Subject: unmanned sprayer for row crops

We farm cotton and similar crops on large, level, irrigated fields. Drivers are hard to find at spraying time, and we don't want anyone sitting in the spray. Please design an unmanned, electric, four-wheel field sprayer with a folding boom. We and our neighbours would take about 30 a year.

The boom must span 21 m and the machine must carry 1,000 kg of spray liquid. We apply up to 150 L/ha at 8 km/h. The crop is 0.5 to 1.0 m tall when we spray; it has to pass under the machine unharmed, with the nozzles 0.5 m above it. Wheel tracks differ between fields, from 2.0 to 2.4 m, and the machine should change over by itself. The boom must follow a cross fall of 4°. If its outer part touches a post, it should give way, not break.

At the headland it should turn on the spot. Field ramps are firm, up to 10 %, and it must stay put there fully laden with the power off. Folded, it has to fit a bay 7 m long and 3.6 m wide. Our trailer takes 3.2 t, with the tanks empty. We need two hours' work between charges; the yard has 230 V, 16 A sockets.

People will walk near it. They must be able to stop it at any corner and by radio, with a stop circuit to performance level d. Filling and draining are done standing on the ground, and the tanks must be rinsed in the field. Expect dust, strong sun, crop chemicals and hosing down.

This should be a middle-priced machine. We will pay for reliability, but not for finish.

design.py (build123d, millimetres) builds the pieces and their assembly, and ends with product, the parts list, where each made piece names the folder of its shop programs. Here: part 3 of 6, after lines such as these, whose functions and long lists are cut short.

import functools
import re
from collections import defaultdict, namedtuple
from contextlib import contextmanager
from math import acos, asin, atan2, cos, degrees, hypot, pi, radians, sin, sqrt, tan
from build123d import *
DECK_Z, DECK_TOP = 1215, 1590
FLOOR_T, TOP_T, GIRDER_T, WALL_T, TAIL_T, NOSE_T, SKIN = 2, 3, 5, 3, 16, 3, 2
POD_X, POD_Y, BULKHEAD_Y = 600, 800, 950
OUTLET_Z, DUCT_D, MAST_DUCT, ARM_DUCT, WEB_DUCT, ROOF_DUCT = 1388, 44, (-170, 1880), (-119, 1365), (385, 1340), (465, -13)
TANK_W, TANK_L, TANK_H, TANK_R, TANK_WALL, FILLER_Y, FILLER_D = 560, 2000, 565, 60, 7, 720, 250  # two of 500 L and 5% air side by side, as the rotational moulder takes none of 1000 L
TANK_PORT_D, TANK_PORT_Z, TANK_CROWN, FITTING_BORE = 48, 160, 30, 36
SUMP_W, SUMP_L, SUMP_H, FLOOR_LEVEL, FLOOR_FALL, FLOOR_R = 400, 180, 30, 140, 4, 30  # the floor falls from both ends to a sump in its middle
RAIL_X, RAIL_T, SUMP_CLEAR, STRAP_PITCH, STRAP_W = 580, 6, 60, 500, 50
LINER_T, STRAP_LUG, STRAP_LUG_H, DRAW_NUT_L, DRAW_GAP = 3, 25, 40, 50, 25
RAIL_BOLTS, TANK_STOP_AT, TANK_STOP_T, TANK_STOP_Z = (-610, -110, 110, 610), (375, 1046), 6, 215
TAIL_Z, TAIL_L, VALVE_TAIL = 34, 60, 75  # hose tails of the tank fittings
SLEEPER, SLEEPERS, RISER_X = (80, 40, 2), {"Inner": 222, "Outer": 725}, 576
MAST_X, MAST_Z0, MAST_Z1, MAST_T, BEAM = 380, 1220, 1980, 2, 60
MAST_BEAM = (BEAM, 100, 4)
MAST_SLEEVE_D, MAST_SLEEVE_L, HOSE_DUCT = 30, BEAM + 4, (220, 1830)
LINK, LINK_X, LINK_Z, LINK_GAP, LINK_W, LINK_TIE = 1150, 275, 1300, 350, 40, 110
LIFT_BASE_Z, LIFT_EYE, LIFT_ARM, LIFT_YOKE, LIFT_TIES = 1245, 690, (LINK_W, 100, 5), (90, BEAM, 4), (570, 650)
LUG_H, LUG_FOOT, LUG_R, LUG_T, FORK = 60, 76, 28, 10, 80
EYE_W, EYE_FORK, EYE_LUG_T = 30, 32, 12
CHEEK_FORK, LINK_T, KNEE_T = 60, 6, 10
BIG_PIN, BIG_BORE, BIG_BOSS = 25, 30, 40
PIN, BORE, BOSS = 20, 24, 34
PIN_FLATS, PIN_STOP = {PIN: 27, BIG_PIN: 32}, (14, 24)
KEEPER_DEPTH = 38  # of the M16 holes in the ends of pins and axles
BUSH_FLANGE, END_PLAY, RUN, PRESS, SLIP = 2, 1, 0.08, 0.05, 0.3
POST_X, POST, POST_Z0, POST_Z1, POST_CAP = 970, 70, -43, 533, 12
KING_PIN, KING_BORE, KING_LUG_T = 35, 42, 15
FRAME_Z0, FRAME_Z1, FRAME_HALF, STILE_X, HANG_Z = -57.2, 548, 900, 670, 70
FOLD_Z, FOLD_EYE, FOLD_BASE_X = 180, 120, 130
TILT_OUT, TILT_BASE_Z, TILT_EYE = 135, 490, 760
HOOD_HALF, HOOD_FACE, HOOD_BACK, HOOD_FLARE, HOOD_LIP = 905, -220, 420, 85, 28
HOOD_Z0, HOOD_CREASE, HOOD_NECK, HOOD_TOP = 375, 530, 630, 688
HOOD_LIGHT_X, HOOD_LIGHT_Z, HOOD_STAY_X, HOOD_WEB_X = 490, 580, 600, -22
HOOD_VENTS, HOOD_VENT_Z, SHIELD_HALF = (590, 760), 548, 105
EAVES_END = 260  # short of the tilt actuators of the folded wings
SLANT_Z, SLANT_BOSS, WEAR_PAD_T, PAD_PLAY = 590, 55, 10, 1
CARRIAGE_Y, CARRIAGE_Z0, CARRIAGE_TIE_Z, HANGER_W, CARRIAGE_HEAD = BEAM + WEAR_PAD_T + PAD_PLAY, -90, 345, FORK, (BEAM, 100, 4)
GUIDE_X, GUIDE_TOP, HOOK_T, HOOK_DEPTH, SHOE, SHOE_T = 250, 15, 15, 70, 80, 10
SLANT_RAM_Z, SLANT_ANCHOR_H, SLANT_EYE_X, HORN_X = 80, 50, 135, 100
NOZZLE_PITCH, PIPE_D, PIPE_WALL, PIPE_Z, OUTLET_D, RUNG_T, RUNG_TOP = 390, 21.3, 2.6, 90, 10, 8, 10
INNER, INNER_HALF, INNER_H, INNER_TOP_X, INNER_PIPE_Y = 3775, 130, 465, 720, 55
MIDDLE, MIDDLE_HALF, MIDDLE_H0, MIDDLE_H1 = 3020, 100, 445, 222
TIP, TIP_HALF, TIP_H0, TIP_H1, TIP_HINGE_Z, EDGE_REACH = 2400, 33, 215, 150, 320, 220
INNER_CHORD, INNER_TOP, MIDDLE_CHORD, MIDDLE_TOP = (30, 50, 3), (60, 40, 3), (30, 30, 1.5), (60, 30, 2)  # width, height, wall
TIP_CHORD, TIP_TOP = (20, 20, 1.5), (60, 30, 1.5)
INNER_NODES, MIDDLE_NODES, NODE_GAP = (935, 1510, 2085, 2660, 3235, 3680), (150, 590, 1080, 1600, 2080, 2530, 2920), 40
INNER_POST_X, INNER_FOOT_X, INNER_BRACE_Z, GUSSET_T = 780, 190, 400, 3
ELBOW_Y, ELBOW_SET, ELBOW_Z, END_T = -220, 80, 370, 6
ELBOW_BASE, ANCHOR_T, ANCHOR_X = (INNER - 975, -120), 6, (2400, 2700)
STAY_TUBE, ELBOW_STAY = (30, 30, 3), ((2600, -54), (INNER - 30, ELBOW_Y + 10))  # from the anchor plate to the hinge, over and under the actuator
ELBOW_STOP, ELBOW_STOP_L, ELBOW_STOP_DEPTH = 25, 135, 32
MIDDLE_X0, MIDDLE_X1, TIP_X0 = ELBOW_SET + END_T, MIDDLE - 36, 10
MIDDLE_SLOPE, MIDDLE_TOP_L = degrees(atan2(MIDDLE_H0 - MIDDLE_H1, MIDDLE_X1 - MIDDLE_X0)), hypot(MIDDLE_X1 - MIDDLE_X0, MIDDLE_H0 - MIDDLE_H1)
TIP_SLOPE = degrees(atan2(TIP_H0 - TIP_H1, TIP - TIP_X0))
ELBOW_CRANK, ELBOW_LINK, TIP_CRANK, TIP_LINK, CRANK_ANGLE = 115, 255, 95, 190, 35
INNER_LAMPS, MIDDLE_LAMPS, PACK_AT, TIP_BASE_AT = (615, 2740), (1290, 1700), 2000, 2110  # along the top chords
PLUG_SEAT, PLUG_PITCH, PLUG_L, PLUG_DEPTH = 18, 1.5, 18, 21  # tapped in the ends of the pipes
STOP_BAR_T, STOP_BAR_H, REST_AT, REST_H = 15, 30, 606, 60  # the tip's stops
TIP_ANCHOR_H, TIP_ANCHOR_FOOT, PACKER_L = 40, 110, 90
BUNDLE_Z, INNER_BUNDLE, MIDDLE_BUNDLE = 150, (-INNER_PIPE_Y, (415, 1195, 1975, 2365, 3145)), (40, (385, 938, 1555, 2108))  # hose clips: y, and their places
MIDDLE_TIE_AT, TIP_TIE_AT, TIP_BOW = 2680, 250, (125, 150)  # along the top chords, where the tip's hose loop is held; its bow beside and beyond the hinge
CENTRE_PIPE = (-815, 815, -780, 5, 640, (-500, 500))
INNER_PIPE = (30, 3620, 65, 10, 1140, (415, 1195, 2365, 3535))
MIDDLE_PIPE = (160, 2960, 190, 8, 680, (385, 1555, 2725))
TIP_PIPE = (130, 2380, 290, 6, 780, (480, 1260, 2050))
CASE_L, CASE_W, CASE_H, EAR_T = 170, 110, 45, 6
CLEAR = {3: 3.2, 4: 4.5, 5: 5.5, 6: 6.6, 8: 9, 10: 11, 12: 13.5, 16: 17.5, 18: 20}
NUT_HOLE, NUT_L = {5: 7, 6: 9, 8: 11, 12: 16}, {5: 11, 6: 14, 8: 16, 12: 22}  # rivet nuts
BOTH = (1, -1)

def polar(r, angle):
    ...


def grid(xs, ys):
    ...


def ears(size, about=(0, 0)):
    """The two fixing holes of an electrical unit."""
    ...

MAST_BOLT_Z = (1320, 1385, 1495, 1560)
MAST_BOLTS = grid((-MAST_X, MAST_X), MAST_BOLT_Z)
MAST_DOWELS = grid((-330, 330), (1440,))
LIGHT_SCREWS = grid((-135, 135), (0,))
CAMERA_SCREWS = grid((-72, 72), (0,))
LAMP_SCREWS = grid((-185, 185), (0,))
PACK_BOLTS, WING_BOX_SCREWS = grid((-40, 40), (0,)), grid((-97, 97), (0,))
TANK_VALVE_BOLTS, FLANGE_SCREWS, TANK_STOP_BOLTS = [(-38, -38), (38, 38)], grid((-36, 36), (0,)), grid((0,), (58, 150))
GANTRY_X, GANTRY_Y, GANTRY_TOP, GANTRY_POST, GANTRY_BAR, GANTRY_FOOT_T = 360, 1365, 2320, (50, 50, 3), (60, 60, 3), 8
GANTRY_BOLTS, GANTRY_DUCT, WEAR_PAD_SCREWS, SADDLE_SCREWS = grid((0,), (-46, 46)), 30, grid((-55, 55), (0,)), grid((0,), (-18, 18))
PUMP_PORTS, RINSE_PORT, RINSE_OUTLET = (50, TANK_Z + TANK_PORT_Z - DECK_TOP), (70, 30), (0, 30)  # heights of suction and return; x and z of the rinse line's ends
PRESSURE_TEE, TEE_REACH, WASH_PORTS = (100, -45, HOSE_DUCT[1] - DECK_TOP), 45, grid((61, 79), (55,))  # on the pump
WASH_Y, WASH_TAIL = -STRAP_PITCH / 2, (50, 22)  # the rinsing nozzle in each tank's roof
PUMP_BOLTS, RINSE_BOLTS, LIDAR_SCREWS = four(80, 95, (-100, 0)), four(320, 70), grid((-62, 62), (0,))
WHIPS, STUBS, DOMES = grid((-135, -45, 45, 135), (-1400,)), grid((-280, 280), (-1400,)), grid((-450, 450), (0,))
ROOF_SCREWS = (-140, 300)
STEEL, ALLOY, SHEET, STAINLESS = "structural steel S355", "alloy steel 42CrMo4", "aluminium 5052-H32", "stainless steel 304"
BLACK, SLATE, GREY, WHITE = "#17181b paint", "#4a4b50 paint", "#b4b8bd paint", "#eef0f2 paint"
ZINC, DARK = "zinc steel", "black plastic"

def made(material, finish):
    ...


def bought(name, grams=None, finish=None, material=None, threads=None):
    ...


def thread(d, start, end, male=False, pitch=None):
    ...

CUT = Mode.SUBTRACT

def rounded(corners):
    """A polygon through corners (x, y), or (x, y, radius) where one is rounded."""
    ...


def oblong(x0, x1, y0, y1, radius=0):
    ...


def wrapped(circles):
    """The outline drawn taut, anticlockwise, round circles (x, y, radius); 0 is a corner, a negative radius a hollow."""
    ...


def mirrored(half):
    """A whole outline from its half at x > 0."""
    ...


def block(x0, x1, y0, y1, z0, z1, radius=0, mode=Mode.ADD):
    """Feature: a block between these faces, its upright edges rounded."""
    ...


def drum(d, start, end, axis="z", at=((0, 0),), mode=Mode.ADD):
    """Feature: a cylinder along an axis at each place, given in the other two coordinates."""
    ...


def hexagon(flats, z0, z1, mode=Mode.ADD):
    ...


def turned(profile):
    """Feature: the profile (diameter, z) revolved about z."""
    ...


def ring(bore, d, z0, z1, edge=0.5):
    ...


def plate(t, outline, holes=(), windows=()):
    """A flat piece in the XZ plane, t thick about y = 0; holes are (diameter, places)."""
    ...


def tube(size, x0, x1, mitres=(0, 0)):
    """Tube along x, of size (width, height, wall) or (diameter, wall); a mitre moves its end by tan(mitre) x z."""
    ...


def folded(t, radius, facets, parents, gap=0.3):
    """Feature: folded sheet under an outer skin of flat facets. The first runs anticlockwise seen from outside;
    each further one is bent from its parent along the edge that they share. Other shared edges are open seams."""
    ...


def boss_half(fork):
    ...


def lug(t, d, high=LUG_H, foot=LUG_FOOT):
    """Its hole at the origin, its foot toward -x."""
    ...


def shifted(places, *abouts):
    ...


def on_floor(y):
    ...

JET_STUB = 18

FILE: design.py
@bought("venturi jet agitator, 6 mm nozzle, 36 L/min at 2.5 bar, M36 x 2", 90, DARK, "PP", [thread(FITTING_BORE, (0, 0, 0), (0, 0, -JET_STUB), True, 2)])
def make_jet_agitator():
    """The pump's return leaves it at 21 m/s along the tank, and draws four times its own flow through the throat"""
    with BuildPart() as part:
        turned([(24, -JET_STUB), (FITTING_BORE, -JET_STUB), (FITTING_BORE, 0), (44, 0), (44, 55), (28, 75), (42, 160), (36, 160), (20, 75), (36, 52), (36, 15), (12, 35), (6, 35), (6, 28), (24, 5)])
        block(-25, 25, -10, 10, 36, 54, mode=CUT)  # intakes
    return part.part


@bought("rotating tank rinsing nozzle, 20 L/min at 3 bar, reach 1.5 m, with gasketed flange and hose tail", 180, DARK, "PP")
def make_rinsing_nozzle():
    reach, z = WASH_TAIL
    with BuildPart() as part:
        turned([(0, -150), (40, -150, 12), (40, -110), (20, -100), (20, -10), (TANK_PORT_D - 2, -10), (TANK_PORT_D - 2, 0), (88, 0), (88, 4), (30, 4), (30, 36, 4), (0, 36)])
        drum(15, -reach, 0, "y", [(0, z)])
        drum(10, -reach, 0, "y", [(0, z)], CUT)
        drum(12, -135, z + 7, mode=CUT)
        drum(3, -25, 25, "x", [(0, -125)], CUT)  # jets
        drum(CLEAR[4], 0, 4, at=FLANGE_SCREWS, mode=CUT)
    return part.part


@bought("ultrasonic level sensor 24 V 1 W, CAN, with gasketed flange", 120, DARK)
def make_level_sensor():
    with BuildPart() as part:
        turned([(0, -10), (TANK_PORT_D - 2, -10), (TANK_PORT_D - 2, 0), (88, 0), (88, 4), (54, 4), (54, 24, 4), (0, 24)])
        drum(CLEAR[4], 0, 4, at=FLANGE_SCREWS, mode=CUT)
    return part.part


@bought("three-way ball valve with 38 hose tails, bottom port and foot: tank to pump, shut, or tank to coupling", 900, DARK, "PP")
def make_tank_valve():
    with BuildPart() as part:
        block(-50, 50, -50, 50, 0, 10, 10)
        drum(64, 10, 84)
        drum(38, -VALVE_TAIL, 0, "x", [(0, PUMP_PORTS[0])])
        drum(38, 0, VALVE_TAIL, "y", [(0, PUMP_PORTS[0])])
        drum(38, -40, 0)
        block(-45, 45, -8, 8, 84, 98, 6)  # handle
        drum(CLEAR[8], 0, 10, at=TANK_VALVE_BOLTS, mode=CUT)
    return part.part


@bought("flanged dry-break coupling for filling and draining, 38 hose tail, with cap", 450, DARK, "PP")
def make_fill_coupling():
    with BuildPart() as part:
        block(-45, 45, -25, 25, 0, 5, 24)
        turned([(0, -45), (38, -45), (38, 0), (48, 0), (48, 25), (54, 25), (54, 55, 4), (0, 55)])
        drum(CLEAR[5], 0, 5, at=FLANGE_SCREWS, mode=CUT)
    return part.part


STRAP_END = DRAW_NUT_L + DRAW_GAP - SUMP_CLEAR
DRAW_X = TANK_W + LINER_T + SKIN + STRAP_LUG / 2


def hoop(off, t):
    """A band over both tanks, so far off them."""
    inside, outside = (mirrored([(TANK_W + d, STRAP_END), (TANK_W + d, TANK_H + d, TANK_R + d)]) for d in (off, off + t))
    with BuildPart() as part:
        extrude(Plane.XZ * rounded(outside + inside[::-1]), STRAP_W / 2, both=True)
    return part.part


@made("mild steel S235", BLACK)
def make_tank_strap():
    """It ends clear of the cradle, and a bolt at each end draws it tight."""
    return hoop(LINER_T, SKIN)


@bought("self-adhesive rubber strip 50 x 3, cut to length", 370, "black rubber", "rubber EPDM")
def make_strap_liner():
    return hoop(0, LINER_T)


@made("mild steel S235", BLACK)
def make_strap_lug():
    with BuildPart() as part:
        block(-STRAP_LUG / 2, STRAP_LUG / 2, -STRAP_LUG / 2, STRAP_LUG / 2, 0, STRAP_LUG_H)
        drum(CLEAR[12], 0, STRAP_LUG_H, mode=CUT)
    return part.part


@made("mild steel S235", BLACK)
def make_tank_stop():
    """A knee on the deck."""
    x0, x1, low, top = -38, 22, TANK_STOP_Z - 45, TANK_STOP_Z + 35
    web = [(x0, y, z) for y, z in ((20, 0), (20, low - 30), (0, low), (0, top), (45, top), (175, 35), (175, 0))]
    flanges = [[a, b, (x1, *b[1:]), (x1, *a[1:])] for a, b in ((web[2], web[3]), (web[-1], web[0]))]
    with BuildPart() as part:
        folded(TANK_STOP_T, 8, [web, *flanges], [0, 0])
        drum(60, x0, x0 + TANK_STOP_T, "x", [(85, 80)], CUT)
        drum(CLEAR[12], 0, TANK_STOP_T, at=TANK_STOP_BOLTS, mode=CUT)
        drum(CLEAR[12], 0, TANK_STOP_T, "y", [(0, TANK_STOP_Z)], CUT)
    return part.part


@bought("rubber-faced adjusting foot 60, M12 x 70", 170, ZINC, "mild steel S235", [thread(12, (0, 0, 15), (0, 0, 85), True)])
def make_tank_buffer():
    with BuildPart() as part:
        turned([(0, 0), (60, 0, 2), (60, 8), (20, 15), (12, 15), (12, 85), (0, 85)])
    return part.part


@made(STEEL, BLACK)
def make_cradle_rail():
    return plate(RAIL_T, oblong(-28, POD_X - RAIL_X, -775, 775, 5), [(CLEAR[12], grid((0,), RAIL_BOLTS))])


@made(STEEL, BLACK)
def make_cradle_sleeper():
    return tube(SLEEPER, -POD_X, POD_X)


def under_sleeper(y):
    return (on_floor(y) * Pos(0, 0, -SLEEPER[1])).position


def riser(y):
    """It lifts a sleeper to the tank's sloping floor."""
    wide, high, wall = SLEEPER
    return tube((high, wide, wall), -SUMP_CLEAR, under_sleeper(y).Z, (0, -FLOOR_FALL))


@made(STEEL, BLACK)
def make_inner_riser():
    return riser(SLEEPERS["Inner"])


@made(STEEL, BLACK)
def make_outer_riser():
    return riser(SLEEPERS["Outer"])


@bought("electric diaphragm spray pump 96 V 2200 W, 140 L/min at 5 bar, with strainer, rinse selector, agitation and tank-rinsing branches and relief valve", 27000, BLACK)
def make_spray_pump():
    x, y, z = PRESSURE_TEE
    with BuildPart() as part:
        block(-200, 0, -110, 110, 0, 10, 8)
        block(-180, -20, -50, 50, 10, 60)
        drum(160, -240, 30, "x", [(0, 115)])  # motor
        drum(200, 30, 170, "x", [(0, 115)])  # pump head
        drum(46, 200, PUMP_PORTS[1] + 30, at=[(145, 0)])  # relief valve
        drum(38, 145, 210, "x", grid((0,), PUMP_PORTS))
        drum(40, 180, z + 20, at=[(x, y)])
        drum(25, x - TEE_REACH, x + TEE_REACH, "x", [(y, z)])  # pressure
        drum(15, 180, z, at=WASH_PORTS)
        drum(19, 0, 90, "y", [RINSE_PORT])
        drum(22, -255, -240, "x", [(0, 150)])  # socket
        drum(CLEAR[8], 0, 10, at=PUMP_BOLTS, mode=CUT)
    return part.part


@bought("rinse water tank 100 L with feet, cap, 40 mm roof vent, and a 25 mm dry-break water coupling with check valve in its front wall", 6900, "#e6eaf0 plastic", "HDPE")
def make_rinse_tank():
    with BuildPart() as part:
        block(-300, 300, -190, 190, 0, 480, 30)
        fillet(part.edges().group_by(Axis.Z)[-1], 25)
        block(-335, 335, -85, 85, 0, 10, 8)
        drum(110, 480, 505)
        drum(19, -205, -190, "y", [RINSE_OUTLET])
        drum(40, 480, 510, at=[(-200, 0)])  # vent
        drum(70, 190, 195, "y", [(-200, 110)])  # water coupling, within reach from the ground
        drum(40, 195, 245, "y", [(-200, 110)])
        drum(CLEAR[8], 0, 10, at=RINSE_BOLTS, mode=CUT)
    return part.part


VALVE_BANK = (260, 110)
VALVES = (-90, -30, 30, 90)


@bought("spray valve bank 24 V 20 W: pressure filter, flow meter and four section valves", 3800, DARK)
def make_valve_bank():
    """Hangs with +x down."""
    with BuildPart() as part:
        block(-30, 30, -VALVE_BANK[0] / 2 - 21, VALVE_BANK[0] / 2 + 21, 0, EAR_T)
        block(-35, 35, -VALVE_BANK[0] / 2, VALVE_BANK[0] / 2, 5, 85, 10)
        drum(50, -120, -35, "x", grid(VALVES, (50,)))  # valve motors
        drum(19, 35, 70, "x", grid(VALVES, (50,)))  # hose tails
        drum(25, -40, 0)  # inlet
        drum(18, -VALVE_BANK[0] / 2 - 3, VALVE_BANK[0] / 2 + 3, "y", [(18, 60)])  # bus sockets
        drum(CLEAR[6], 0, EAR_T, at=ears(VALVE_BANK[::-1]), mode=CUT)
    return part.part


# ---------------------------------------------------------------- sensor gantry: it holds lidar and satellite antennas above the tanks


@made(SHEET, BLACK)
def make_gantry_foot():
    return plate(GANTRY_FOOT_T, oblong(-36, 36, -60, 60, 8), [(CLEAR[8], GANTRY_BOLTS), (GANTRY_DUCT, [(0, 0)])])


@made("aluminium 6063-T6", BLACK)
def make_gantry_post():
    return tube(GANTRY_POST, DECK_TOP + GANTRY_FOOT_T, GANTRY_TOP - GANTRY_BAR[1])


@made("aluminium 6063-T6", BLACK)
def make_gantry_bar():
    high = GANTRY_BAR[1]
    with BuildPart() as part:
        add(tube(GANTRY_BAR, DOMES[0][0] - 30, DOMES[1][0] + 30))
        for d, places in ((NUT_HOLE[12], [*DOMES, (0, 0)]), (NUT_HOLE[5], LIDAR_SCREWS)):
            drum(d, 0, high, at=places, mode=CUT)
        drum(GANTRY_DUCT, -high, 0, at=grid((-GANTRY_X, GANTRY_X), (0,)), mode=CUT)
    return part.part


# ---------------------------------------------------------------- mast and lift


@made(STEEL, "#34353a paint")
def make_mast_panel():
    x = MAST_X + BEAM / 2 + 8
    return plate(MAST_T, oblong(-x, x, MAST_Z0, MAST_Z1, 6), [(CLEAR[16], MAST_BOLTS), (20.3, MAST_DOWELS), (DUCT_D, [MAST_DUCT, *mirrored([HOSE_DUCT])])])


@made(STEEL, SLATE)
def make_mast_upright():
    with BuildPart() as part:
        add(tube((BEAM, BEAM, 5), MAST_Z0 - 20, MAST_Z1))
        drum(MAST_SLEEVE_D, -BEAM, BEAM, "y", grid(MAST_BOLT_Z, (0,)), CUT)
    return part.part


@made(STEEL, SLATE)
def make_mast_sleeve():
    """Welded through an upright, so that the bolt clamps solid steel to the tail plate"""
    return ring(CLEAR[16], MAST_SLEEVE_D - 0.2, 0, MAST_SLEEVE_L)


@made(STEEL, "#34353a paint")
def make_mast_beam():
    return tube(MAST_BEAM, BEAM / 2 - MAST_X, MAST_X - BEAM / 2)


def lift_tube(size):
    """Features of a tube with a boss's seat near each end."""
    add(tube(size, -32, LINK + 32))
    drum(BIG_BOSS + 0.2, -LINK_W, LINK_W, "y", grid((0, LINK), (0,)), CUT)

@made(STEEL, BLACK)
def make_lift_arm():
    """The upper arms carry the boom in bending."""
    with BuildPart() as part:
        lift_tube(LIFT_ARM)
        drum(6, -LINK_W, LINK_W, "y", grid(LIFT_TIES, (0,)), CUT)
    return part.part


@made(STEEL, SLATE)
def make_lift_link():
    with BuildPart() as part:
        lift_tube((LINK_W, BEAM, 4))
    return part.part


LIFT_BAR = (40, 40, 2)
TIE_HALF = LINK_X - LINK_W / 2
BRACE_RUN, BRACE_SPREAD = LINK / 2 - LINK_TIE - LIFT_BAR[0] / 2, TIE_HALF - 35
BRACE_ANGLE, BRACE_HALF = degrees(atan2(BRACE_SPREAD, BRACE_RUN)), hypot(BRACE_RUN, BRACE_SPREAD)


@made(STEEL, SLATE)
def make_lift_tie():
    return tube(LIFT_BAR, -TIE_HALF, TIE_HALF)


@made(STEEL, SLATE)
def make_lift_brace():
    return tube(LIFT_BAR, -BRACE_HALF, BRACE_HALF, (BRACE_ANGLE, BRACE_ANGLE))


@made(STEEL, SLATE)
def make_lift_half_brace():
    return tube(LIFT_BAR, LIFT_BAR[1] / 2 / sin(radians(2 * BRACE_ANGLE)), BRACE_HALF, (90 - 2 * BRACE_ANGLE, -BRACE_ANGLE))


@made(STEEL, BLACK)
def make_lift_yoke():
    """It takes the actuators' push to the upper arms"""
    with BuildPart() as part:
        add(tube(LIFT_YOKE, -MAST_X - 38, MAST_X + 38))
        drum(6, -BEAM, 0, at=[(MAST_DUCT[0], 0)], mode=CUT)
    return part.part


# ---------------------------------------------------------------- carriage and pendulum

CARRIAGE_HALF, GUIDE_Y = LINK_X - HANGER_W / 2, BEAM / 2 - 2 * CARRIAGE_Y
SLANT_FORK = FORK + 2
SLANT_PIN_L = 2 * SLANT_FORK - END_PLAY


@made(STEEL, BLACK)
def make_hanger_stile():
    return tube((BEAM, HANGER_W, 5), CARRIAGE_Z0, SLANT_Z + CARRIAGE_HEAD[1] / 2)


@made(STEEL, BLACK)
def make_hanger_lug():
    """Lapped on a side wall of the stile, which takes the lift link's force in its own plane."""
    return lug(LUG_T, BIG_PIN, LUG_H + BEAM - 2)


@made(STEEL, BLACK)
def make_carriage_head():
    with BuildPart() as part:
        add(tube(CARRIAGE_HEAD, -CARRIAGE_HALF, CARRIAGE_HALF))
        drum(SLANT_BOSS, -BEAM, BEAM, "y", mode=CUT)
    return part.part


@made(STEEL, BLACK)
def make_carriage_tie():
    return tube((BEAM, BEAM, 3), -CARRIAGE_HALF, CARRIAGE_HALF)


@made(STEEL, BLACK)
def make_guide_hook():
    """Lapped on the stile's inner wall, it reaches under the lower beam and holds it against the folded wings' moment."""
    h, back, low = BEAM / 2, GUIDE_Y - SHOE_T, CARRIAGE_Z0 - HOOK_DEPTH
    throat = [(-h, GUIDE_TOP), (-h, CARRIAGE_Z0, 25), (back, CARRIAGE_Z0, 25), (back, GUIDE_TOP)]
    return plate(HOOK_T, rounded([*throat, (back - 20, GUIDE_TOP), (back - HOOK_DEPTH, low, 40), (h, low, 40), (h, GUIDE_TOP)]))


@made(STEEL, BLACK)
def make_guide_shoe():
    return plate(SHOE_T, oblong(-SHOE / 2, SHOE / 2, GUIDE_TOP - SHOE, GUIDE_TOP, 8))


PAD_SINK = 16  # the screws' heads lie under the sliding face


@made("acetal (POM)", DARK)
def make_wear_pad():
    with BuildPart() as part:
        block(-80, 80, -20, 20, 0, WEAR_PAD_T, 5)
        with Locations(*((*p, WEAR_PAD_T) for p in WEAR_PAD_SCREWS)):
            CounterSinkHole(CLEAR[6] / 2, PAD_SINK / 2, counter_sink_angle=90)
    return part.part


@made(STEEL, BLACK)
def make_slant_boss():
    return ring(KING_BORE, SLANT_BOSS - 0.2, -boss_half(SLANT_FORK), boss_half(SLANT_FORK))


@made(STEEL, BLACK)
def make_slant_cheek():
    return plate(LUG_T, wrapped([(-70, FRAME_Z1, 0), (70, FRAME_Z1, 0), (0, SLANT_Z, 40)]), [(SLANT_BOSS + 0.1, [(0, SLANT_Z)])])


def tapped_pin(length):
    """Ground shaft with a lead-in and a keeper's thread at each end."""
    with BuildPart() as part:
        turned([(0, 0), (KING_PIN - 2, 0), (KING_PIN, 3), (KING_PIN, length - 3), (KING_PIN - 2, length), (0, length)])
        drum(16, 0, KEEPER_DEPTH, mode=CUT)
        drum(16, length - KEEPER_DEPTH, length, mode=CUT)
    return part.part


@made("hardened shaft steel", "chrome")
def make_slant_pin():
    return tapped_pin(SLANT_PIN_L)


@made(STEEL, BLACK)
def make_slant_anchor():
    return lug(EYE_LUG_T, PIN, SLANT_ANCHOR_H, 2 * LUG_R)


@made(STEEL, BLACK)
def make_slant_horn():
    return tube(LIFT_YOKE, BEAM / 2, CARRIAGE_Y + 36)


@made(STEEL, BLACK)
def make_slant_lug():
    eye, foot = (SLANT_EYE_X, SLANT_RAM_Z), FRAME_Z0 + BEAM
    return plate(EYE_LUG_T, wrapped([(HORN_X - 20, foot, 0), (HORN_X + LUG_FOOT / 2, foot, 0), (*eye, LUG_R)]), [(PIN, [eye])])


# ---------------------------------------------------------------- centre frame and hood

STILE_Z0, STILE_Z1, FRAME_BEAM = FRAME_Z0 + BEAM, FRAME_Z1 - BEAM, (BEAM, BEAM, 6)
VALVE_PANEL_T, VALVE_AT, BOOM_BOX_AT, BOOM_CASE_AT, BOOM_DUCT = 3, (490, 400), (0, 350), (110, 360), (168, 246)
PAD_T, BEAM_PAD_SCREWS = 8, shifted(WEAR_PAD_SCREWS, (-GUIDE_X, 0), (GUIDE_X, 0))


@made(STEEL, BLACK)
def make_upper_beam():
    with BuildPart() as part:
        add(tube(FRAME_BEAM, -FRAME_HALF, FRAME_HALF))
        drum(6, 0, BEAM, "y", BEAM_PAD_SCREWS, CUT)
    return part.part


@made(STEEL, BLACK)
def make_lower_beam():
    with BuildPart() as part:
        add(tube(FRAME_BEAM, -FRAME_HALF, FRAME_HALF))
        drum(6, 0, BEAM, at=grid(CENTRE_PIPE[5], (-12, 12)), mode=CUT)
        drum(6, -BEAM, BEAM, "y", BEAM_PAD_SCREWS, CUT)
    return part.part


@made(STEEL, BLACK)
def make_middle_stile():
    return tube((BEAM, BEAM, 3), STILE_Z0, STILE_Z1)


@made(STEEL, BLACK)
def make_frame_stile():
    return tube((BEAM, BEAM, 5), STILE_Z0, STILE_Z1)


@made(STEEL, BLACK)
def make_valve_panel():
    ducts = mirrored([VALVE_AT, BOOM_DUCT])
    return plate(VALVE_PANEL_T, oblong(-STILE_X, STILE_X, 215, STILE_Z1 - 5), [(DUCT_D, ducts)])


@made(STEEL, BLACK)
def make_screw_pad():
    return plate(PAD_T, oblong(-25, 25, -12, 12, 3), [(6, [(0, 0)])])


@made(STEEL, BLACK)
def make_king_lug():
    return plate(KING_LUG_T, wrapped([(-220, 22, 0), (-220, -22, 0), (0, 0, 45)]), [(KING_PIN + 0.2, [(0, 0)])])


@made(STEEL, BLACK)
def make_fold_anchor():
    eyes = grid((-FOLD_BASE_X, FOLD_BASE_X), (-FOLD_EYE,))
    outline = wrapped([(LINK_X, -BEAM / 2, 0), (-LINK_X, -BEAM / 2, 0), (-LINK_X, -BEAM / 2 - 12, 0), *((*eye, LUG_R) for eye in eyes), (LINK_X, -BEAM / 2 - 12, 0)])
    with BuildSketch() as relieved:
        add(outline)
        for s in BOTH:
            add(oblong(*sorted((s * (FOLD_BASE_X + 30), s * 400)), -200, -65, 12), mode=CUT)
    return plate(EYE_LUG_T, relieved.sketch, [(PIN, eyes)], [oblong(-85, 85, -120, -60, 20)])


@made("mild steel S235", BLACK)
def make_hood_stay():
    """Stands on the upper beam, and carries the roof on its flange"""
    x, y0, y1 = HOOD_WEB_X, ROOF_SCREWS[0] - 25, ROOF_SCREWS[1] + 25
    web = [(x, y0, HOOD_TOP), (x, y1, HOOD_TOP), (x, y1, HOOD_TOP - 30), (x, 24, FRAME_Z1), (x, -24, FRAME_Z1), (x, y0, HOOD_TOP - 30)]
    with BuildPart() as part:
        folded(GUSSET_T, 4, [web, [*web[:2], (16, y1, HOOD_TOP), (16, y0, HOOD_TOP)]], [0])
        drum(NUT_HOLE[6], HOOD_TOP - GUSSET_T, HOOD_TOP, at=grid((0,), ROOF_SCREWS), mode=CUT)
    return part.part


@made("mild steel S235", BLACK)
def make_hood_gusset():
    """Along the upper beam, it braces a stay against the hood's side sway"""
    high = HOOD_TOP - FRAME_Z1 - 12
    return plate(GUSSET_T, rounded([(6, 0), (90, 0), (90, 8), (14, high), (0, high), (0, 6)]))


def hood_eaves():
    """Neck, top of the flare and edge of the lip, as (reach beyond the wall, z)."""
    return (0, HOOD_NECK), (HOOD_FLARE, HOOD_TOP - SKIN), (HOOD_FLARE + HOOD_LIP, HOOD_TOP - SKIN)


@made(SHEET, WHITE)
def make_hood_face():
    neck, flare, lip = [(HOOD_HALF + out, HOOD_FACE - out, z) for out, z in hood_eaves()]
    crease = (HOOD_HALF, HOOD_FACE, HOOD_CREASE)
    lean = lambda x, z: (x, HOOD_FACE + (HOOD_CREASE - z) / 5, z)
    across = lambda *points: [*points, *((-x, y, z) for x, y, z in reversed(points))]
    apron = across(lean(770, HOOD_Z0), lean(780, HOOD_Z0 + 45), lean(870, HOOD_Z0 + 45), crease)
    lights = grid((-HOOD_LIGHT_X, HOOD_LIGHT_X), (HOOD_LIGHT_Z,))
    with BuildPart() as part:
        folded(SKIN, 3, [across(crease, neck), across(neck, flare), across(flare, lip), apron], [0, 1, 0])
        drum(CLEAR[5], HOOD_FACE, HOOD_FACE + SKIN, "y", shifted(LIGHT_SCREWS, *lights) + shifted(CAMERA_SCREWS, (0, HOOD_LIGHT_Z)), CUT)
        drum(15, HOOD_FACE, HOOD_FACE + SKIN, "y", [*lights, (0, HOOD_LIGHT_Z)], CUT)
        drum(16, HOOD_FACE, HOOD_FACE + SKIN, "y", mirrored(grid(HOOD_VENTS, (HOOD_VENT_Z,))), CUT)
    return part.part


@made(SHEET, WHITE)
def make_camera_shield():
    """The upright panel in the middle of the hood, with the camera at its origin."""
    return plate(SKIN, oblong(-SHIELD_HALF, SHIELD_HALF, HOOD_Z0 + 15 - HOOD_LIGHT_Z, HOOD_NECK - 3 - HOOD_LIGHT_Z, 10), [(CLEAR[5], CAMERA_SCREWS), (15, [(0, 0)])])


@made(SHEET, WHITE)
def make_right_hood_side():
    near = [(HOOD_HALF + out, HOOD_FACE - out + 4, z) for out, z in hood_eaves()]
    far = [(HOOD_HALF + out, EAVES_END, z) for out, z in hood_eaves()]
    notch = FRAME_Z1 + KING_LUG_T + 12
    edge = [(HOOD_FACE + 4, HOOD_CREASE), (HOOD_FACE + 20, 450), (-60, 450), (-60, notch), (60, notch), (60, 450), (HOOD_BACK - 60, 450), (HOOD_BACK, HOOD_CREASE)]
    wall = [far[0], near[0], *((HOOD_HALF, y, z) for y, z in edge)]
    with BuildPart() as part:
        folded(SKIN, 3, [wall, *([near[k], far[k], far[k + 1], near[k + 1]] for k in (0, 1))], [0, 1])
    return part.part


@made(SHEET, WHITE)
def make_left_hood_side():
    with BuildPart() as part:
        add(mirror(make_right_hood_side(), Plane.YZ, mode=Mode.PRIVATE))
    return part.part


@made(SHEET, WHITE)
def make_hood_roof():
    out = HOOD_FLARE + HOOD_LIP
    outline = rounded(mirrored([(HOOD_HALF + out, HOOD_FACE - out, 4), (HOOD_HALF + out, EAVES_END, 4), (HOOD_HALF, EAVES_END, 20), (HOOD_HALF, HOOD_BACK, 4)]))
    return plate(SKIN, outline, [(CLEAR[6], grid((-HOOD_STAY_X, HOOD_STAY_X), ROOF_SCREWS))])


@made(STEEL, GREY)
def make_nozzle_bar():
    return tube((*INNER_CHORD[:2], 2), -840, 840)


CENTRE_PIPE_Y = -70


@made(STEEL, GREY)
def make_nozzle_bar_arm():
    return plate(RUNG_T, oblong(-15, 15, INNER_CHORD[0] / 2 - INNER_HALF, 28), [(CLEAR[8], [(0, CENTRE_PIPE_Y)]), (CLEAR[6], grid((0,), (-12, 12)))])


# ---------------------------------------------------------------- king post

TRUNNION = (50, 80, 4)


@made(STEEL, GREY)
def make_king_post():
    return tube((POST, POST, 5), POST_Z0, POST_Z1)


@made(STEEL, GREY)
def make_king_post_cap():
    """Both are reamed in line after welding."""
    spigot = POST - 10.4
    with BuildPart() as part:
        turned([(KING_BORE + 1, -30), (spigot - 2, -30), (spigot, -29), (spigot, 0), (98, 0), (98, POST_CAP - 1), (96, POST_CAP), (KING_BORE + 1, POST_CAP), (KING_BORE, POST_CAP - 0.5), (KING_BORE, -29.5)])
    return part.part


KING_PIN_L = FRAME_Z1 - FRAME_Z0 + 2 * KING_LUG_T


@made("hardened shaft steel", "chrome")
def make_king_pin():
    return tapped_pin(KING_PIN_L)


@made(STEEL, GREY)
def make_trunnion():
    return tube(TRUNNION, -INNER_HALF - 58, INNER_HALF + 58)


@made(STEEL, GREY)
def make_tilt_lug():
    return lug(LUG_T, BIG_PIN, TILT_OUT - POST / 2 - TRUNNION[0])


@made(STEEL, GREY)
def make_fold_lever():
    h = POST / 2
    return plate(EYE_LUG_T, wrapped([(-h, -h, 0), (-h, 25, 0), (-h - 15, 25, 0), (-FOLD_EYE, -FOLD_EYE, LUG_R), (25, -h - 15, 0), (25, -h, 0)]), [(PIN, [(-FOLD_EYE, -FOLD_EYE)])])


# ---------------------------------------------------------------- wing trusses

INNER_END = INNER - ELBOW_SET - END_T
STRUT, ELBOW_POST, ROOT_TRANSOM, POST_TRANSOM = (50, 50, 4), (60, 40, 4), (120, 50, 6), (70, 50, 5)


def lacing(nodes, first_on_top, half, floor, roof, spread):
    """Foot and head of each diagonal on the forward face of a truss."""
    for k, (a, b) in enumerate(zip(nodes, nodes[1:])):
        foot, head = (b - NODE_GAP, a + NODE_GAP) if (k % 2 == 0) == first_on_top else (a + NODE_GAP, b - NODE_GAP)
        yield Vector(foot, half, floor), Vector(head, spread, roof(head))


def middle_roof(x):
    """The underside of the middle top chord, less a weld gap."""
    return MIDDLE_H0 - (x - MIDDLE_X0) * tan(radians(MIDDLE_SLOPE)) - MIDDLE_TOP[1] / 2 / cos(radians(MIDDLE_SLOPE)) - 0.2


INNER_LACING = list(lacing(INNER_NODES, True, INNER_HALF, INNER_CHORD[1] / 2, lambda x: INNER_H - INNER_TOP[1] / 2, 14))
MIDDLE_LACING = list(lacing(MIDDLE_NODES, False, MIDDLE_HALF, MIDDLE_CHORD[1] / 2, middle_roof, 14))
INNER_TIE, MIDDLE_TIE = (240, 2 * INNER_HALF - INNER_CHORD[0]), (260, 2 * MIDDLE_HALF - MIDDLE_CHORD[0])  # run, span


def diagonal(d, foot, head, slope=0):
    """Round tube from a level face up to one that falls outward by slope."""
    way = head - foot
    run = hypot(way.X, way.Y)
    lean = degrees(atan2(run, way.Z))
    return tube((d, 1.5), 0, way.length, (-lean, slope * way.X / run - lean))


@made(STEEL, GREY)
def make_inner_bottom_chord():
    with BuildPart() as part:
        add(tube(INNER_CHORD, -34, INNER_END))
        drum(BIG_BOSS + 0.2, -20, 20, "y", mode=CUT)
    return part.part


def lamp_holes(places):
    drum(NUT_HOLE[5], 0, 30, at=shifted(LAMP_SCREWS, *grid(places, (0,))), mode=CUT)
    drum(10, -30, 30, at=grid(places, (0,)), mode=CUT)


@made(STEEL, GREY)
def make_inner_top_chord():
    with BuildPart() as part:
        add(tube(INNER_TOP, 0, INNER_END - INNER_TOP_X))
        lamp_holes(INNER_LAMPS)
        drum(NUT_HOLE[5], -30, 0, at=shifted(WING_BOX_SCREWS, (INNER_LAMPS[0], 0)), mode=CUT)
    return part.part


@made(STEEL, GREY)
def make_inner_diagonal():
    return diagonal(20, *INNER_LACING[0])


@made(STEEL, GREY)
def make_inner_end_diagonal():
    return diagonal(20, *INNER_LACING[-1])


@made(STEEL, GREY)
def make_inner_tie():
    return diagonal(16, Vector(), Vector(INNER_TIE[0], 0, INNER_TIE[1]))


@made(STEEL, GREY)
def make_root_transom():
    """Both transoms have thick walls: the strut and the post twist them while the outer wing folds."""
    return tube(ROOT_TRANSOM, -INNER_TIE[1] / 2, INNER_TIE[1] / 2)


@made(STEEL, GREY)
def make_post_transom():
    return tube(POST_TRANSOM, -INNER_TIE[1] / 2, INNER_TIE[1] / 2)


@made(STEEL, GREY)
def make_inner_post():
    return tube(STRUT, INNER_CHORD[1] / 2, INNER_H - INNER_TOP[1] / 2)


STRUT_RUN, STRUT_RISE = INNER_POST_X - STRUT[1] / 2 - INNER_FOOT_X, INNER_BRACE_Z - INNER_CHORD[1] / 2
STRUT_ANGLE = degrees(atan2(STRUT_RISE, STRUT_RUN))


@made(STEEL, GREY)
def make_inner_strut():
    return tube(STRUT, 0, hypot(STRUT_RUN, STRUT_RISE), (STRUT_ANGLE - 90, STRUT_ANGLE))


@made(STEEL, GREY)
def make_post_gusset():
    """One on each side ties the strut and the post to the top chord, under the tilt horns."""
    return plate(GUSSET_T, rounded([(-55, 0), (-80, -60), (-55, -105), (15, -130), (110, -15), (110, 0)]))


def rung(span, *clips):
    return plate(RUNG_T, oblong(-15, 15, -span / 2, span / 2), [(CLEAR[8], grid((0,), clips))])


@made(STEEL, GREY)
def make_inner_rung():
    return rung(INNER_TIE[1], INNER_PIPE_Y, INNER_BUNDLE[0])


@made(STEEL, GREY)
def make_sensor_tab():
    return plate(4, wrapped([(45, -35, 0), (0, 0, 20), (-45, -35, 0)]), [(18.5, [(0, 0)])])


ANCHOR_Y = -INNER_TOP[0] / 2 - ANCHOR_T


@made(STEEL, GREY)
def make_anchor_plate():
    return plate(ANCHOR_T, oblong(*ANCHOR_X, 280, INNER_H + 12, 10))


@made(STEEL, GREY)
def make_anchor_lug():
    x0, x1 = ANCHOR_X[1] - 140, ANCHOR_X[1] - 10
    return plate(EYE_LUG_T, wrapped([(x1, ANCHOR_Y, 0), (x0, ANCHOR_Y, 0), (x0, ANCHOR_Y - 14, 0), (*ELBOW_BASE, LUG_R)]), [(PIN, [ELBOW_BASE])])


@made(STEEL, GREY)
def make_stay_lug():
    x0, x1 = ANCHOR_X[0] + 50, ANCHOR_X[1] - 10
    return plate(LINK_T, rounded([(x1, ANCHOR_Y), (x0, ANCHOR_Y), (x0, ANCHOR_Y - 16), (x1, ANCHOR_Y - 50)]))


@made(STEEL, GREY)
def make_elbow_stay():
    """Two of them carry the actuator's thrust from the hinge back to the anchor plate, so that it does not bend the top chord"""
    return tube(STAY_TUBE, 0, (Vector(ELBOW_STAY[1]) - Vector(ELBOW_STAY[0])).length)


@made(STEEL, GREY)
def make_elbow_stop():
    """Its screw sets the spread elbow straight, and takes the outer wing's forward swing when the machine brakes"""
    with BuildPart() as part:
        block(-ELBOW_STOP / 2, ELBOW_STOP / 2, -ELBOW_STOP / 2, ELBOW_STOP / 2, 0, ELBOW_STOP_L)
        drum(12, ELBOW_STOP_L - ELBOW_STOP_DEPTH, ELBOW_STOP_L, mode=CUT)
    return part.part


@made(STEEL, GREY)
def make_elbow_plate():
    outline = rounded(mirrored([(152, -58, 10), (152, 60), (100, 320), (100, 430), (45, 492, 10)]))
    return plate(END_T, outline, windows=[rounded(mirrored([(115, 62, 20), (62, 300, 20)]))])


@made(STEEL, GREY)
def make_inner_elbow_post():
    """Behind the elbow plate, it takes the hinge's pull to the top chord."""
    return tube(ELBOW_POST, -50, INNER_H - INNER_TOP[1] / 2)


@made(STEEL, GREY)
def make_middle_elbow_post():
    return tube(ELBOW_POST, -50, middle_roof(MIDDLE_X0 + ELBOW_POST[1] / 2), (0, MIDDLE_SLOPE))


def crank(radius):
    """Where the link is pinned, seen from the hinge: along the section, and in toward the truss."""
    return polar(radius, CRANK_ANGLE)


def elbow_lug(t, hole):
    """The hinge at the origin; it stands on the elbow plate and reaches round its edge to the link's pin."""
    x, y = crank(ELBOW_CRANK)
    edge = -ELBOW_Y - 101
    outline = wrapped([(0, 0, 32), (x, y, 24), (ELBOW_SET + END_T, edge, 0), (ELBOW_SET, edge, 0), (ELBOW_SET, 70 - ELBOW_Y, 0), (ELBOW_SET - 18, 70 - ELBOW_Y, 0), (15, edge, 0)])
    return plate(t, outline, [(hole, [(0, 0)]), (PIN, [(x, y)])])


def heel_lug(t, hole):
    outline = wrapped([(0, 0, 32), (ELBOW_SET, -ELBOW_Y - 148, 0), (ELBOW_SET, 110 - ELBOW_Y, 0), (ELBOW_SET - 18, 110 - ELBOW_Y, 0), (20, 90, 0)])
    return plate(t, outline, [(hole, [(0, 0)])])


@made(STEEL, GREY)
def make_elbow_fork():
    return elbow_lug(LUG_T, BIG_PIN)


@made(STEEL, GREY)
def make_elbow_cheek():
    return elbow_lug(LINK_T, BIG_BOSS + SLIP)


@made(STEEL, GREY)
def make_heel_fork():
    return heel_lug(LUG_T, BIG_PIN)


@made(STEEL, GREY)
def make_heel_cheek():
    return heel_lug(LINK_T, BIG_BOSS + SLIP)


def fold_link(t, length, knee_hole):
    waist = 14 + 150
    outline = wrapped([(0, 0, 24), (length / 2, -waist, -150), (length, 0, 22), (length / 2, waist, -150)])
    return plate(t, outline, [(BOSS + SLIP, [(0, 0)]), (knee_hole, [(length, 0)])])


@made(STEEL, GREY)
def make_elbow_rocker():
    return fold_link(LINK_T, ELBOW_LINK, PIN)


@made(STEEL, GREY)
def make_elbow_link():
    return fold_link(KNEE_T, ELBOW_LINK, BORE)


@made(STEEL, GREY)
def make_tip_rocker():
    return fold_link(LINK_T, TIP_LINK, PIN)


@made(STEEL, GREY)
def make_tip_link():
    return fold_link(KNEE_T, TIP_LINK, BORE)


@made(STEEL, GREY)
def make_pin_stop():
    """On the rocker, against a flat of the knee pin's head: only the bushes and the rod's eye turn on the pin."""
    return plate(LINK_T, oblong(-PIN_STOP[0], 0, -PIN_STOP[1] / 2, PIN_STOP[1] / 2, 2))


@made(STEEL, GREY)
def make_middle_bottom_chord():
    return tube(MIDDLE_CHORD, MIDDLE_X0, MIDDLE_X1)


@made(STEEL, GREY)
def make_middle_top_chord():
    with BuildPart() as part:
        add(tube(MIDDLE_TOP, 0, MIDDLE_TOP_L, (-MIDDLE_SLOPE, -MIDDLE_SLOPE)))
        lamp_holes(MIDDLE_LAMPS)
        drum(NUT_HOLE[8], 0, 20, at=[(REST_AT, 0)], mode=CUT)
        drum(NUT_HOLE[6], -40, 40, "y", [(MIDDLE_TIE_AT, 0)], CUT)
        for d, end in ((CLEAR[6], -20), (12, 20)):  # the screws' heads pass the upper wall
            drum(d, 0, end, at=shifted(PACK_BOLTS, (PACK_AT, 0)), mode=CUT)
    return part.part


@made(STEEL, GREY)
def make_middle_diagonal_a():
    return diagonal(16, *MIDDLE_LACING[0], MIDDLE_SLOPE)


@made(STEEL, GREY)
def make_middle_diagonal_b():
    return diagonal(16, *MIDDLE_LACING[1], MIDDLE_SLOPE)


@made(STEEL, GREY)
def make_middle_diagonal_c():
    return diagonal(16, *MIDDLE_LACING[2], MIDDLE_SLOPE)


@made(STEEL, GREY)
def make_middle_diagonal_d():
    return diagonal(16, *MIDDLE_LACING[3], MIDDLE_SLOPE)


@made(STEEL, GREY)
def make_middle_diagonal_e():
    return diagonal(16, *MIDDLE_LACING[4], MIDDLE_SLOPE)


@made(STEEL, GREY)
def make_middle_diagonal_f():
    return diagonal(16, *MIDDLE_LACING[5], MIDDLE_SLOPE)


@made(STEEL, GREY)
def make_middle_tie():
    return diagonal(16, Vector(), Vector(MIDDLE_TIE[0], 0, MIDDLE_TIE[1]))


@made(STEEL, GREY)
def make_middle_rung():
    return rung(MIDDLE_TIE[1], 0, MIDDLE_BUNDLE[0])


TIP_STOPS = grid((-TIP_HALF, TIP_HALF), (0,))


@made(STEEL, GREY)
def make_middle_end_plate():
    return plate(END_T, rounded(mirrored([(122, -21, 8), (122, 25), (60, 242, 8)])), [(CLEAR[12], TIP_STOPS)], [oblong(-32, 32, 35, 195, 15)])


@made(STEEL, GREY)
def make_stop_bar():
    """Behind the end plate. The spread tip rests on its two screws, which set it level"""
    return plate(STOP_BAR_T, oblong(-MIDDLE_TIE[1] / 2, MIDDLE_TIE[1] / 2, -STOP_BAR_H / 2, STOP_BAR_H / 2), [(12, TIP_STOPS)])


@made(STEEL, GREY)
def make_tip_heel():
    return plate(END_T, oblong(-TIP_HALF - 15, TIP_HALF + 15, -14, 14, 3))


@bought("domed rubber buffer 40 x 60 with M8 stud", 90, "black rubber", "rubber NR", [thread(8, (0, 0, 0), (0, 0, -NUT_L[8]), True)])
def make_tip_rest():
    """The folded tip lies on it, clear of the lamps."""
    with BuildPart() as part:
        turned([(0, -NUT_L[8]), (8, -NUT_L[8]), (8, 0), (40, 0), (40, REST_H, 15), (0, REST_H)])
    return part.part


@made(STEEL, GREY)
def make_tip_fork():
    """The tip hinge at the origin. It stands on the stop bar and reaches over the end plate, so the cylinder's moment goes into all three chords."""
    (x, z), back, top, foot = crank(TIP_CRANK), MIDDLE_X1 - MIDDLE, 244 - TIP_HINGE_Z, STOP_BAR_H / 2 - TIP_HINGE_Z
    outline = wrapped([(0, 0, 24), (-x, -z, 28), (back - 70, -120, 0), (back - 20, foot, 0), (back, foot, 0), (back, top, 0), (back + 10, top, 0)])
    return plate(LUG_T, outline, [(PIN, [(0, 0), (-x, -z)])])


@made(STEEL, GREY)
def make_fork_packer():
    """Between a tip fork and the top chord, whose side wall takes the fork's pull along its length"""
    h = MIDDLE_TOP[1] / 2 - 1.5 * MIDDLE_TOP[2]
    return plate((FORK - MIDDLE_TOP[0]) / 2, wrapped([(0, -h, 0), (0, h, 0), (h - PACKER_L, 0, h)]))


@made(STEEL, GREY)
def make_tip_anchor():
    """Low and long, to spread the tip cylinder's thrust along the top chord."""
    return lug(EYE_LUG_T, PIN, TIP_ANCHOR_H, TIP_ANCHOR_FOOT)


@made(STEEL, GREY)
def make_tip_cheek():
    (x, z), foot = crank(TIP_CRANK), TIP_CHORD[1] / 2 - TIP_HINGE_Z
    outline = wrapped([(0, 0, 25), (TIP_X0, -70, 0), (TIP_X0, foot, 0), (TIP_X0 + 35, foot, 0), (TIP_X0 + 35, -170, 0), (x + 22, -125, 0), (x, -z, 22)])
    return plate(LINK_T, outline, [(BOSS + SLIP, [(0, 0)]), (PIN, [(x, -z)])])


@made(STEEL, GREY)
def make_tip_bottom_chord():
    return tube(TIP_CHORD, 0, TIP)


@made(STEEL, GREY)
def make_tip_top_chord():
    with BuildPart() as part:
        add(tube(TIP_TOP, 0, TIP - TIP_X0))
        drum(NUT_HOLE[6], -40, 40, "y", [(TIP_TIE_AT, 0)], CUT)
    return part.part


TIP_WEB_T = 1.5


@made(STEEL, GREY)
def make_tip_rung():
    return rung(2 * TIP_HALF - TIP_CHORD[0], 0)


@made("mild steel S235", GREY)
def make_tip_web():
    x0, x1, foot = 270, TIP - 10, TIP_CHORD[1] / 2
    top = lambda x: TIP_H0 - (x - TIP_X0) * tan(radians(TIP_SLOPE))
    bays = [TIP_PIPE[2] + NOZZLE_PITCH * (k + 0.5) for k in range(TIP_PIPE[3] - 1)]
    slots = [oblong(x - 80, x + 80, 26, 72, 22) for x in bays]
    slots += [oblong(x - 36, x + 36, top(x) - 52, top(x) - 24, 13) for x in range(740, 2300, 130)]
    slots += [oblong(380, 660, 108, 168, 28)]  # the feed hose comes in here
    return plate(TIP_WEB_T, rounded([(x0, foot), (x1, foot), (x1, top(x1)), (x0, top(x0))]), windows=slots)


GUARD_D, GUARD_LEG = 6, 170


@made("mild steel S235", GREY)
def make_tip_guard():
    with BuildPart() as part:
        with BuildLine():
            Line((0, -TIP_HALF), (GUARD_LEG, -TIP_HALF))
            ThreePointArc((GUARD_LEG, -TIP_HALF), (GUARD_LEG + TIP_HALF, 0), (GUARD_LEG, TIP_HALF))
            Line((GUARD_LEG, TIP_HALF), (0, TIP_HALF))
        with BuildSketch(Plane.YZ):
            with Locations((-TIP_HALF, 0)):
                Circle(GUARD_D / 2)
        sweep()
    return part.part


# ---------------------------------------------------------------- spray line and boom fittings


def nozzle_places(line):
    return [line[2] + NOZZLE_PITCH * k for k in range(line[3])]


def spray_pipe(line):
    with BuildPart() as part:
        add(tube((PIPE_D, PIPE_WALL), *line[:2]))
        drum(OUTLET_D, -PIPE_D, 0, at=grid(nozzle_places(line), (0,)), mode=CUT)
        drum(OUTLET_D, 0, PIPE_D, at=[(line[4], 0)], mode=CUT)
        for x, way in zip(line, BOTH):
            drum(PLUG_SEAT, x, x + way * PLUG_DEPTH, "x", mode=CUT)
    return part.part


@made(STAINLESS, "stainless steel")
def make_centre_pipe():
    return spray_pipe(CENTRE_PIPE)


@made(STAINLESS, "stainless steel")
def make_inner_pipe():
    return spray_pipe(INNER_PIPE)


@made(STAINLESS, "stainless steel")
def make_middle_pipe():
    return spray_pipe(MIDDLE_PIPE)


@made(STAINLESS, "stainless steel")
def make_tip_pipe():
    return spray_pipe(TIP_PIPE)


SADDLE_BORE, SADDLE_GAP, SADDLE_EAR, SADDLE_HALF, CLIP_THREAD = PIPE_D - 0.04, 0.5, 5.5, 22.5, 20


def saddle(way=1):
    """Features of a half clamp under or over the 1/2 inch pipe; its spigot enters the pipe's hole, with a captive O-ring at its root."""
    block(-15, 15, -14, 14, *sorted((-20 * way, -SADDLE_GAP * way)))
    block(-8, 8, -SADDLE_HALF, SADDLE_HALF, *sorted((-SADDLE_EAR * way, -SADDLE_GAP * way)))
    drum(SADDLE_BORE, -15, 15, "x", mode=CUT)
    drum(OUTLET_D - 0.1, -20 * way, (PIPE_WALL - PIPE_D / 2) * way)
    drum(CLEAR[4], 0, -SADDLE_EAR * way, at=SADDLE_SCREWS, mode=CUT)


@bought("clamp cap for 1/2 inch pipe with two captive M4 nuts, as sold with nozzle bodies and feed saddles", 10, DARK, "PP", [thread(4, (*p, SADDLE_GAP), (*p, 11)) for p in SADDLE_SCREWS])
def make_saddle_cap():
    with BuildPart() as part:
        drum(30, -12, 12, "x")
        block(-12, 12, -15, 15, -15, SADDLE_GAP, mode=CUT)
        block(-8, 8, -SADDLE_HALF, SADDLE_HALF, SADDLE_GAP, 11)
        drum(SADDLE_BORE, -12, 12, "x", mode=CUT)
        drum(4, 0, 11, at=SADDLE_SCREWS, mode=CUT)
    return part.part


@bought("clamp-on anti-drip nozzle body for 1/2 inch pipe, with sealed spigot, drop tube and 110-025 flat fan tip", 85, DARK, "PP")
def make_nozzle():
    with BuildPart() as part:
        saddle()
        turned([(0, -175), (16, -175), (28, -168), (28, -148), (14, -144), (14, -66), (26, -62), (26, -20), (0, -20)])
        drum(24, 0, 36, "x", [(0, -42)])  # diaphragm check valve
        drum(6, -175, 0, mode=CUT)
    return part.part


@bought("clamp-on feed saddle for 1/2 inch pipe, with sealed spigot and hose tail", 45, DARK, "PP")
def make_feed_saddle():
    with BuildPart() as part:
        saddle(-1)
        drum(26, 20, 58)
        drum(19, -45, 0, "x", [(0, 44)])
        drum(OUTLET_D - 2, 0, 48, mode=CUT)
        drum(13, -45, 0, "x", [(0, 44)], CUT)
    return part.part


def clip_stalk(high, reach):
    """Features of a clip's stalk, which is screwed to its rung from below."""
    drum(20, RUNG_TOP - high, -reach)
    drum(8, RUNG_TOP - high, RUNG_TOP - high + CLIP_THREAD, mode=CUT)


def clip_thread(high):
    return [thread(8, (0, 0, RUNG_TOP - high), (0, 0, RUNG_TOP - high + CLIP_THREAD))]


@bought("stand-off pipe clip for 1/2 inch pipe: slit collar with clamp screw, M8 insert", 50, DARK, "PA6", clip_thread(PIPE_Z))
def make_pipe_clip():
    with BuildPart() as part:
        drum(32, -11, 11, "x")
        block(-11, 11, -7, 7, 0, 26)
        clip_stalk(PIPE_Z, 11)
        drum(SADDLE_BORE, -11, 11, "x", mode=CUT)
        block(-11, 11, -1, 1, 0, 26, mode=CUT)
        drum(4, -7, 7, "y", [(0, 20)])  # clamp screw
        drum(7, 7, 11, "y", [(0, 20)])
    return part.part


@bought("stand-off hose clip with a cushioned strap for a bundle of 50, M8 insert", 70, DARK, "PA6", clip_thread(BUNDLE_Z))
def make_hose_clip():
    with BuildPart() as part:
        drum(56, -11, 11, "x")
        clip_stalk(BUNDLE_Z, 24)
        drum(50, -11, 11, "x", mode=CUT)
    return part.part


PLUG_THREAD = [thread(PLUG_SEAT, (0, 0, 0), (0, 0, -PLUG_L), True, PLUG_PITCH)]


@bought("screw plug M18 x 1.5 with a captive FKM seal", 45, "stainless steel", STAINLESS, PLUG_THREAD)
def make_pipe_plug():
    with BuildPart() as part:
        turned([(0, -PLUG_L), (PLUG_SEAT, -PLUG_L), (PLUG_SEAT, 0), (23, 0), (23, 4), (0, 4)])
        hexagon(8, -4, 4, CUT)
    return part.part


EDGE_COIL = (24, 35)  # the solenoid's place along the body, and its height


@bought("edge nozzle, M18 x 1.5 with FKM seal: normally shut solenoid valve 24 V 5 W, anti-drip diaphragm, sprung breakaway stalk and off-centre tip", 260, DARK, STAINLESS, PLUG_THREAD)
def make_edge_nozzle():
    """It opens only for the pass along a field's edge, and its tip points down. The stalk folds back behind the guard when it is struck."""
    (coil, high), tip = EDGE_COIL, EDGE_REACH - 14
    with BuildPart() as part:
        stalk = [(34, 0), (34, 40), (16, 44), (16, 80), (36, 85), (36, 125), (14, 130), (14, EDGE_REACH - 30), (28, EDGE_REACH - 26), (28, EDGE_REACH), (0, EDGE_REACH)]
        turned([(0, -PLUG_L), (PLUG_SEAT, -PLUG_L), (PLUG_SEAT, 0), *stalk])
        drum(26, -high, 0, "x", [(0, coil)])  # solenoid
        drum(22, -26, 0, "x", [(0, tip)])  # diaphragm check valve
        drum(18, 0, 32, "x", [(0, tip)])
        drum(6, -PLUG_L, tip + 4, mode=CUT)
        drum(4, 0, 32, "x", [(0, tip)], CUT)
    return part.part

@bought("LED work lamp bar 24 V 36 W, 350 long, IP67", 800, "#8d9492 paint")
def make_boom_lamp():
    with BuildPart() as part:
        block(-195, 195, -15, 15, 0, 5, 6)
        block(-150, 150, -12, 12, 5, 12)
        extrude(Plane.XZ * oblong(-175, 175, 12, 76, 14), 30, both=True)
        for s in BOTH:
            extrude(Plane.XZ.offset(s * 30) * oblong(-160, 160, 22, 66, 8), 4, both=True, mode=CUT)  # lenses
        drum(CLEAR[5], 0, 5, at=LAMP_SCREWS, mode=CUT)
    return part.part


@bought("sealed junction box 96 V 60 A and 24 V, with lamp and valve outputs, sensor inputs and CAN hub", 500, DARK)
def make_wing_box():
    with BuildPart() as part:
        block(-108, 108, -15, 15, 0, 5, 6)
        block(-85, 85, -30, 30, 0, 50, 5)
        drum(CLEAR[5], 0, 5, at=WING_BOX_SCREWS, mode=CUT)
    return part.part


@bought("ultrasonic height sensor 24 V 1 W, M18 x 1", 90, DARK, threads=[thread(18, (0, 0, 0), (0, 0, -30), True, 1)])
def make_height_sensor():
    with BuildPart() as part:
        drum(18, -30, 50)
        hexagon(24, 0, 6)
    return part.part


@bought("reversible micro hydraulic power pack 96 V 300 W, relief valves set to 11 MPa, with stroke sensor input, CAN", 3600, BLACK, threads=[thread(6, (*p, 0), (*p, -14)) for p in PACK_BOLTS])
def make_tip_power_pack():
    with BuildPart() as part:
        block(-55, 55, -25, 25, -40, 0)
        drum(84, -90, 70, "x", [(0, -62)])
        drum(66, -210, -90, "x", [(0, -62)])
        drum(6, -14, 0, at=PACK_BOLTS, mode=CUT)
    return part.part


# ---------------------------------------------------------------- placing: each copy, its joins and its step of the order

UP, DOWN, OUT, IN, FORE, AFT = (0, 0, 1), (0, 0, -1), (1, 0, 0), (-1, 0, 0), (0, 1, 0), (0, -1, 0)
FLAT, ACROSS, OVER = Rot(-90, 0, 0), Rot(0, 0, 90), Rot(180, 0, 0)  # a plate's outline lies in XY, or in YZ; upside down
STANDING, Z_OUT, Z_IN, Z_FORE, Z_AFT = Rot(0, -90, 0), Rot(0, 90, 0), Rot(0, -90, 0), Rot(-90, 0, 0), Rot(90, 0, 0)
PLACES, BODIES, RAMS = defaultdict(list), defaultdict(list), {}
JOINS, JOINTS, STOPS, LOOPS, COUPLES, DRIVES, CABLES, WHEELS, BENCHES = [], [], [], [], [], [], [], [], [[]]
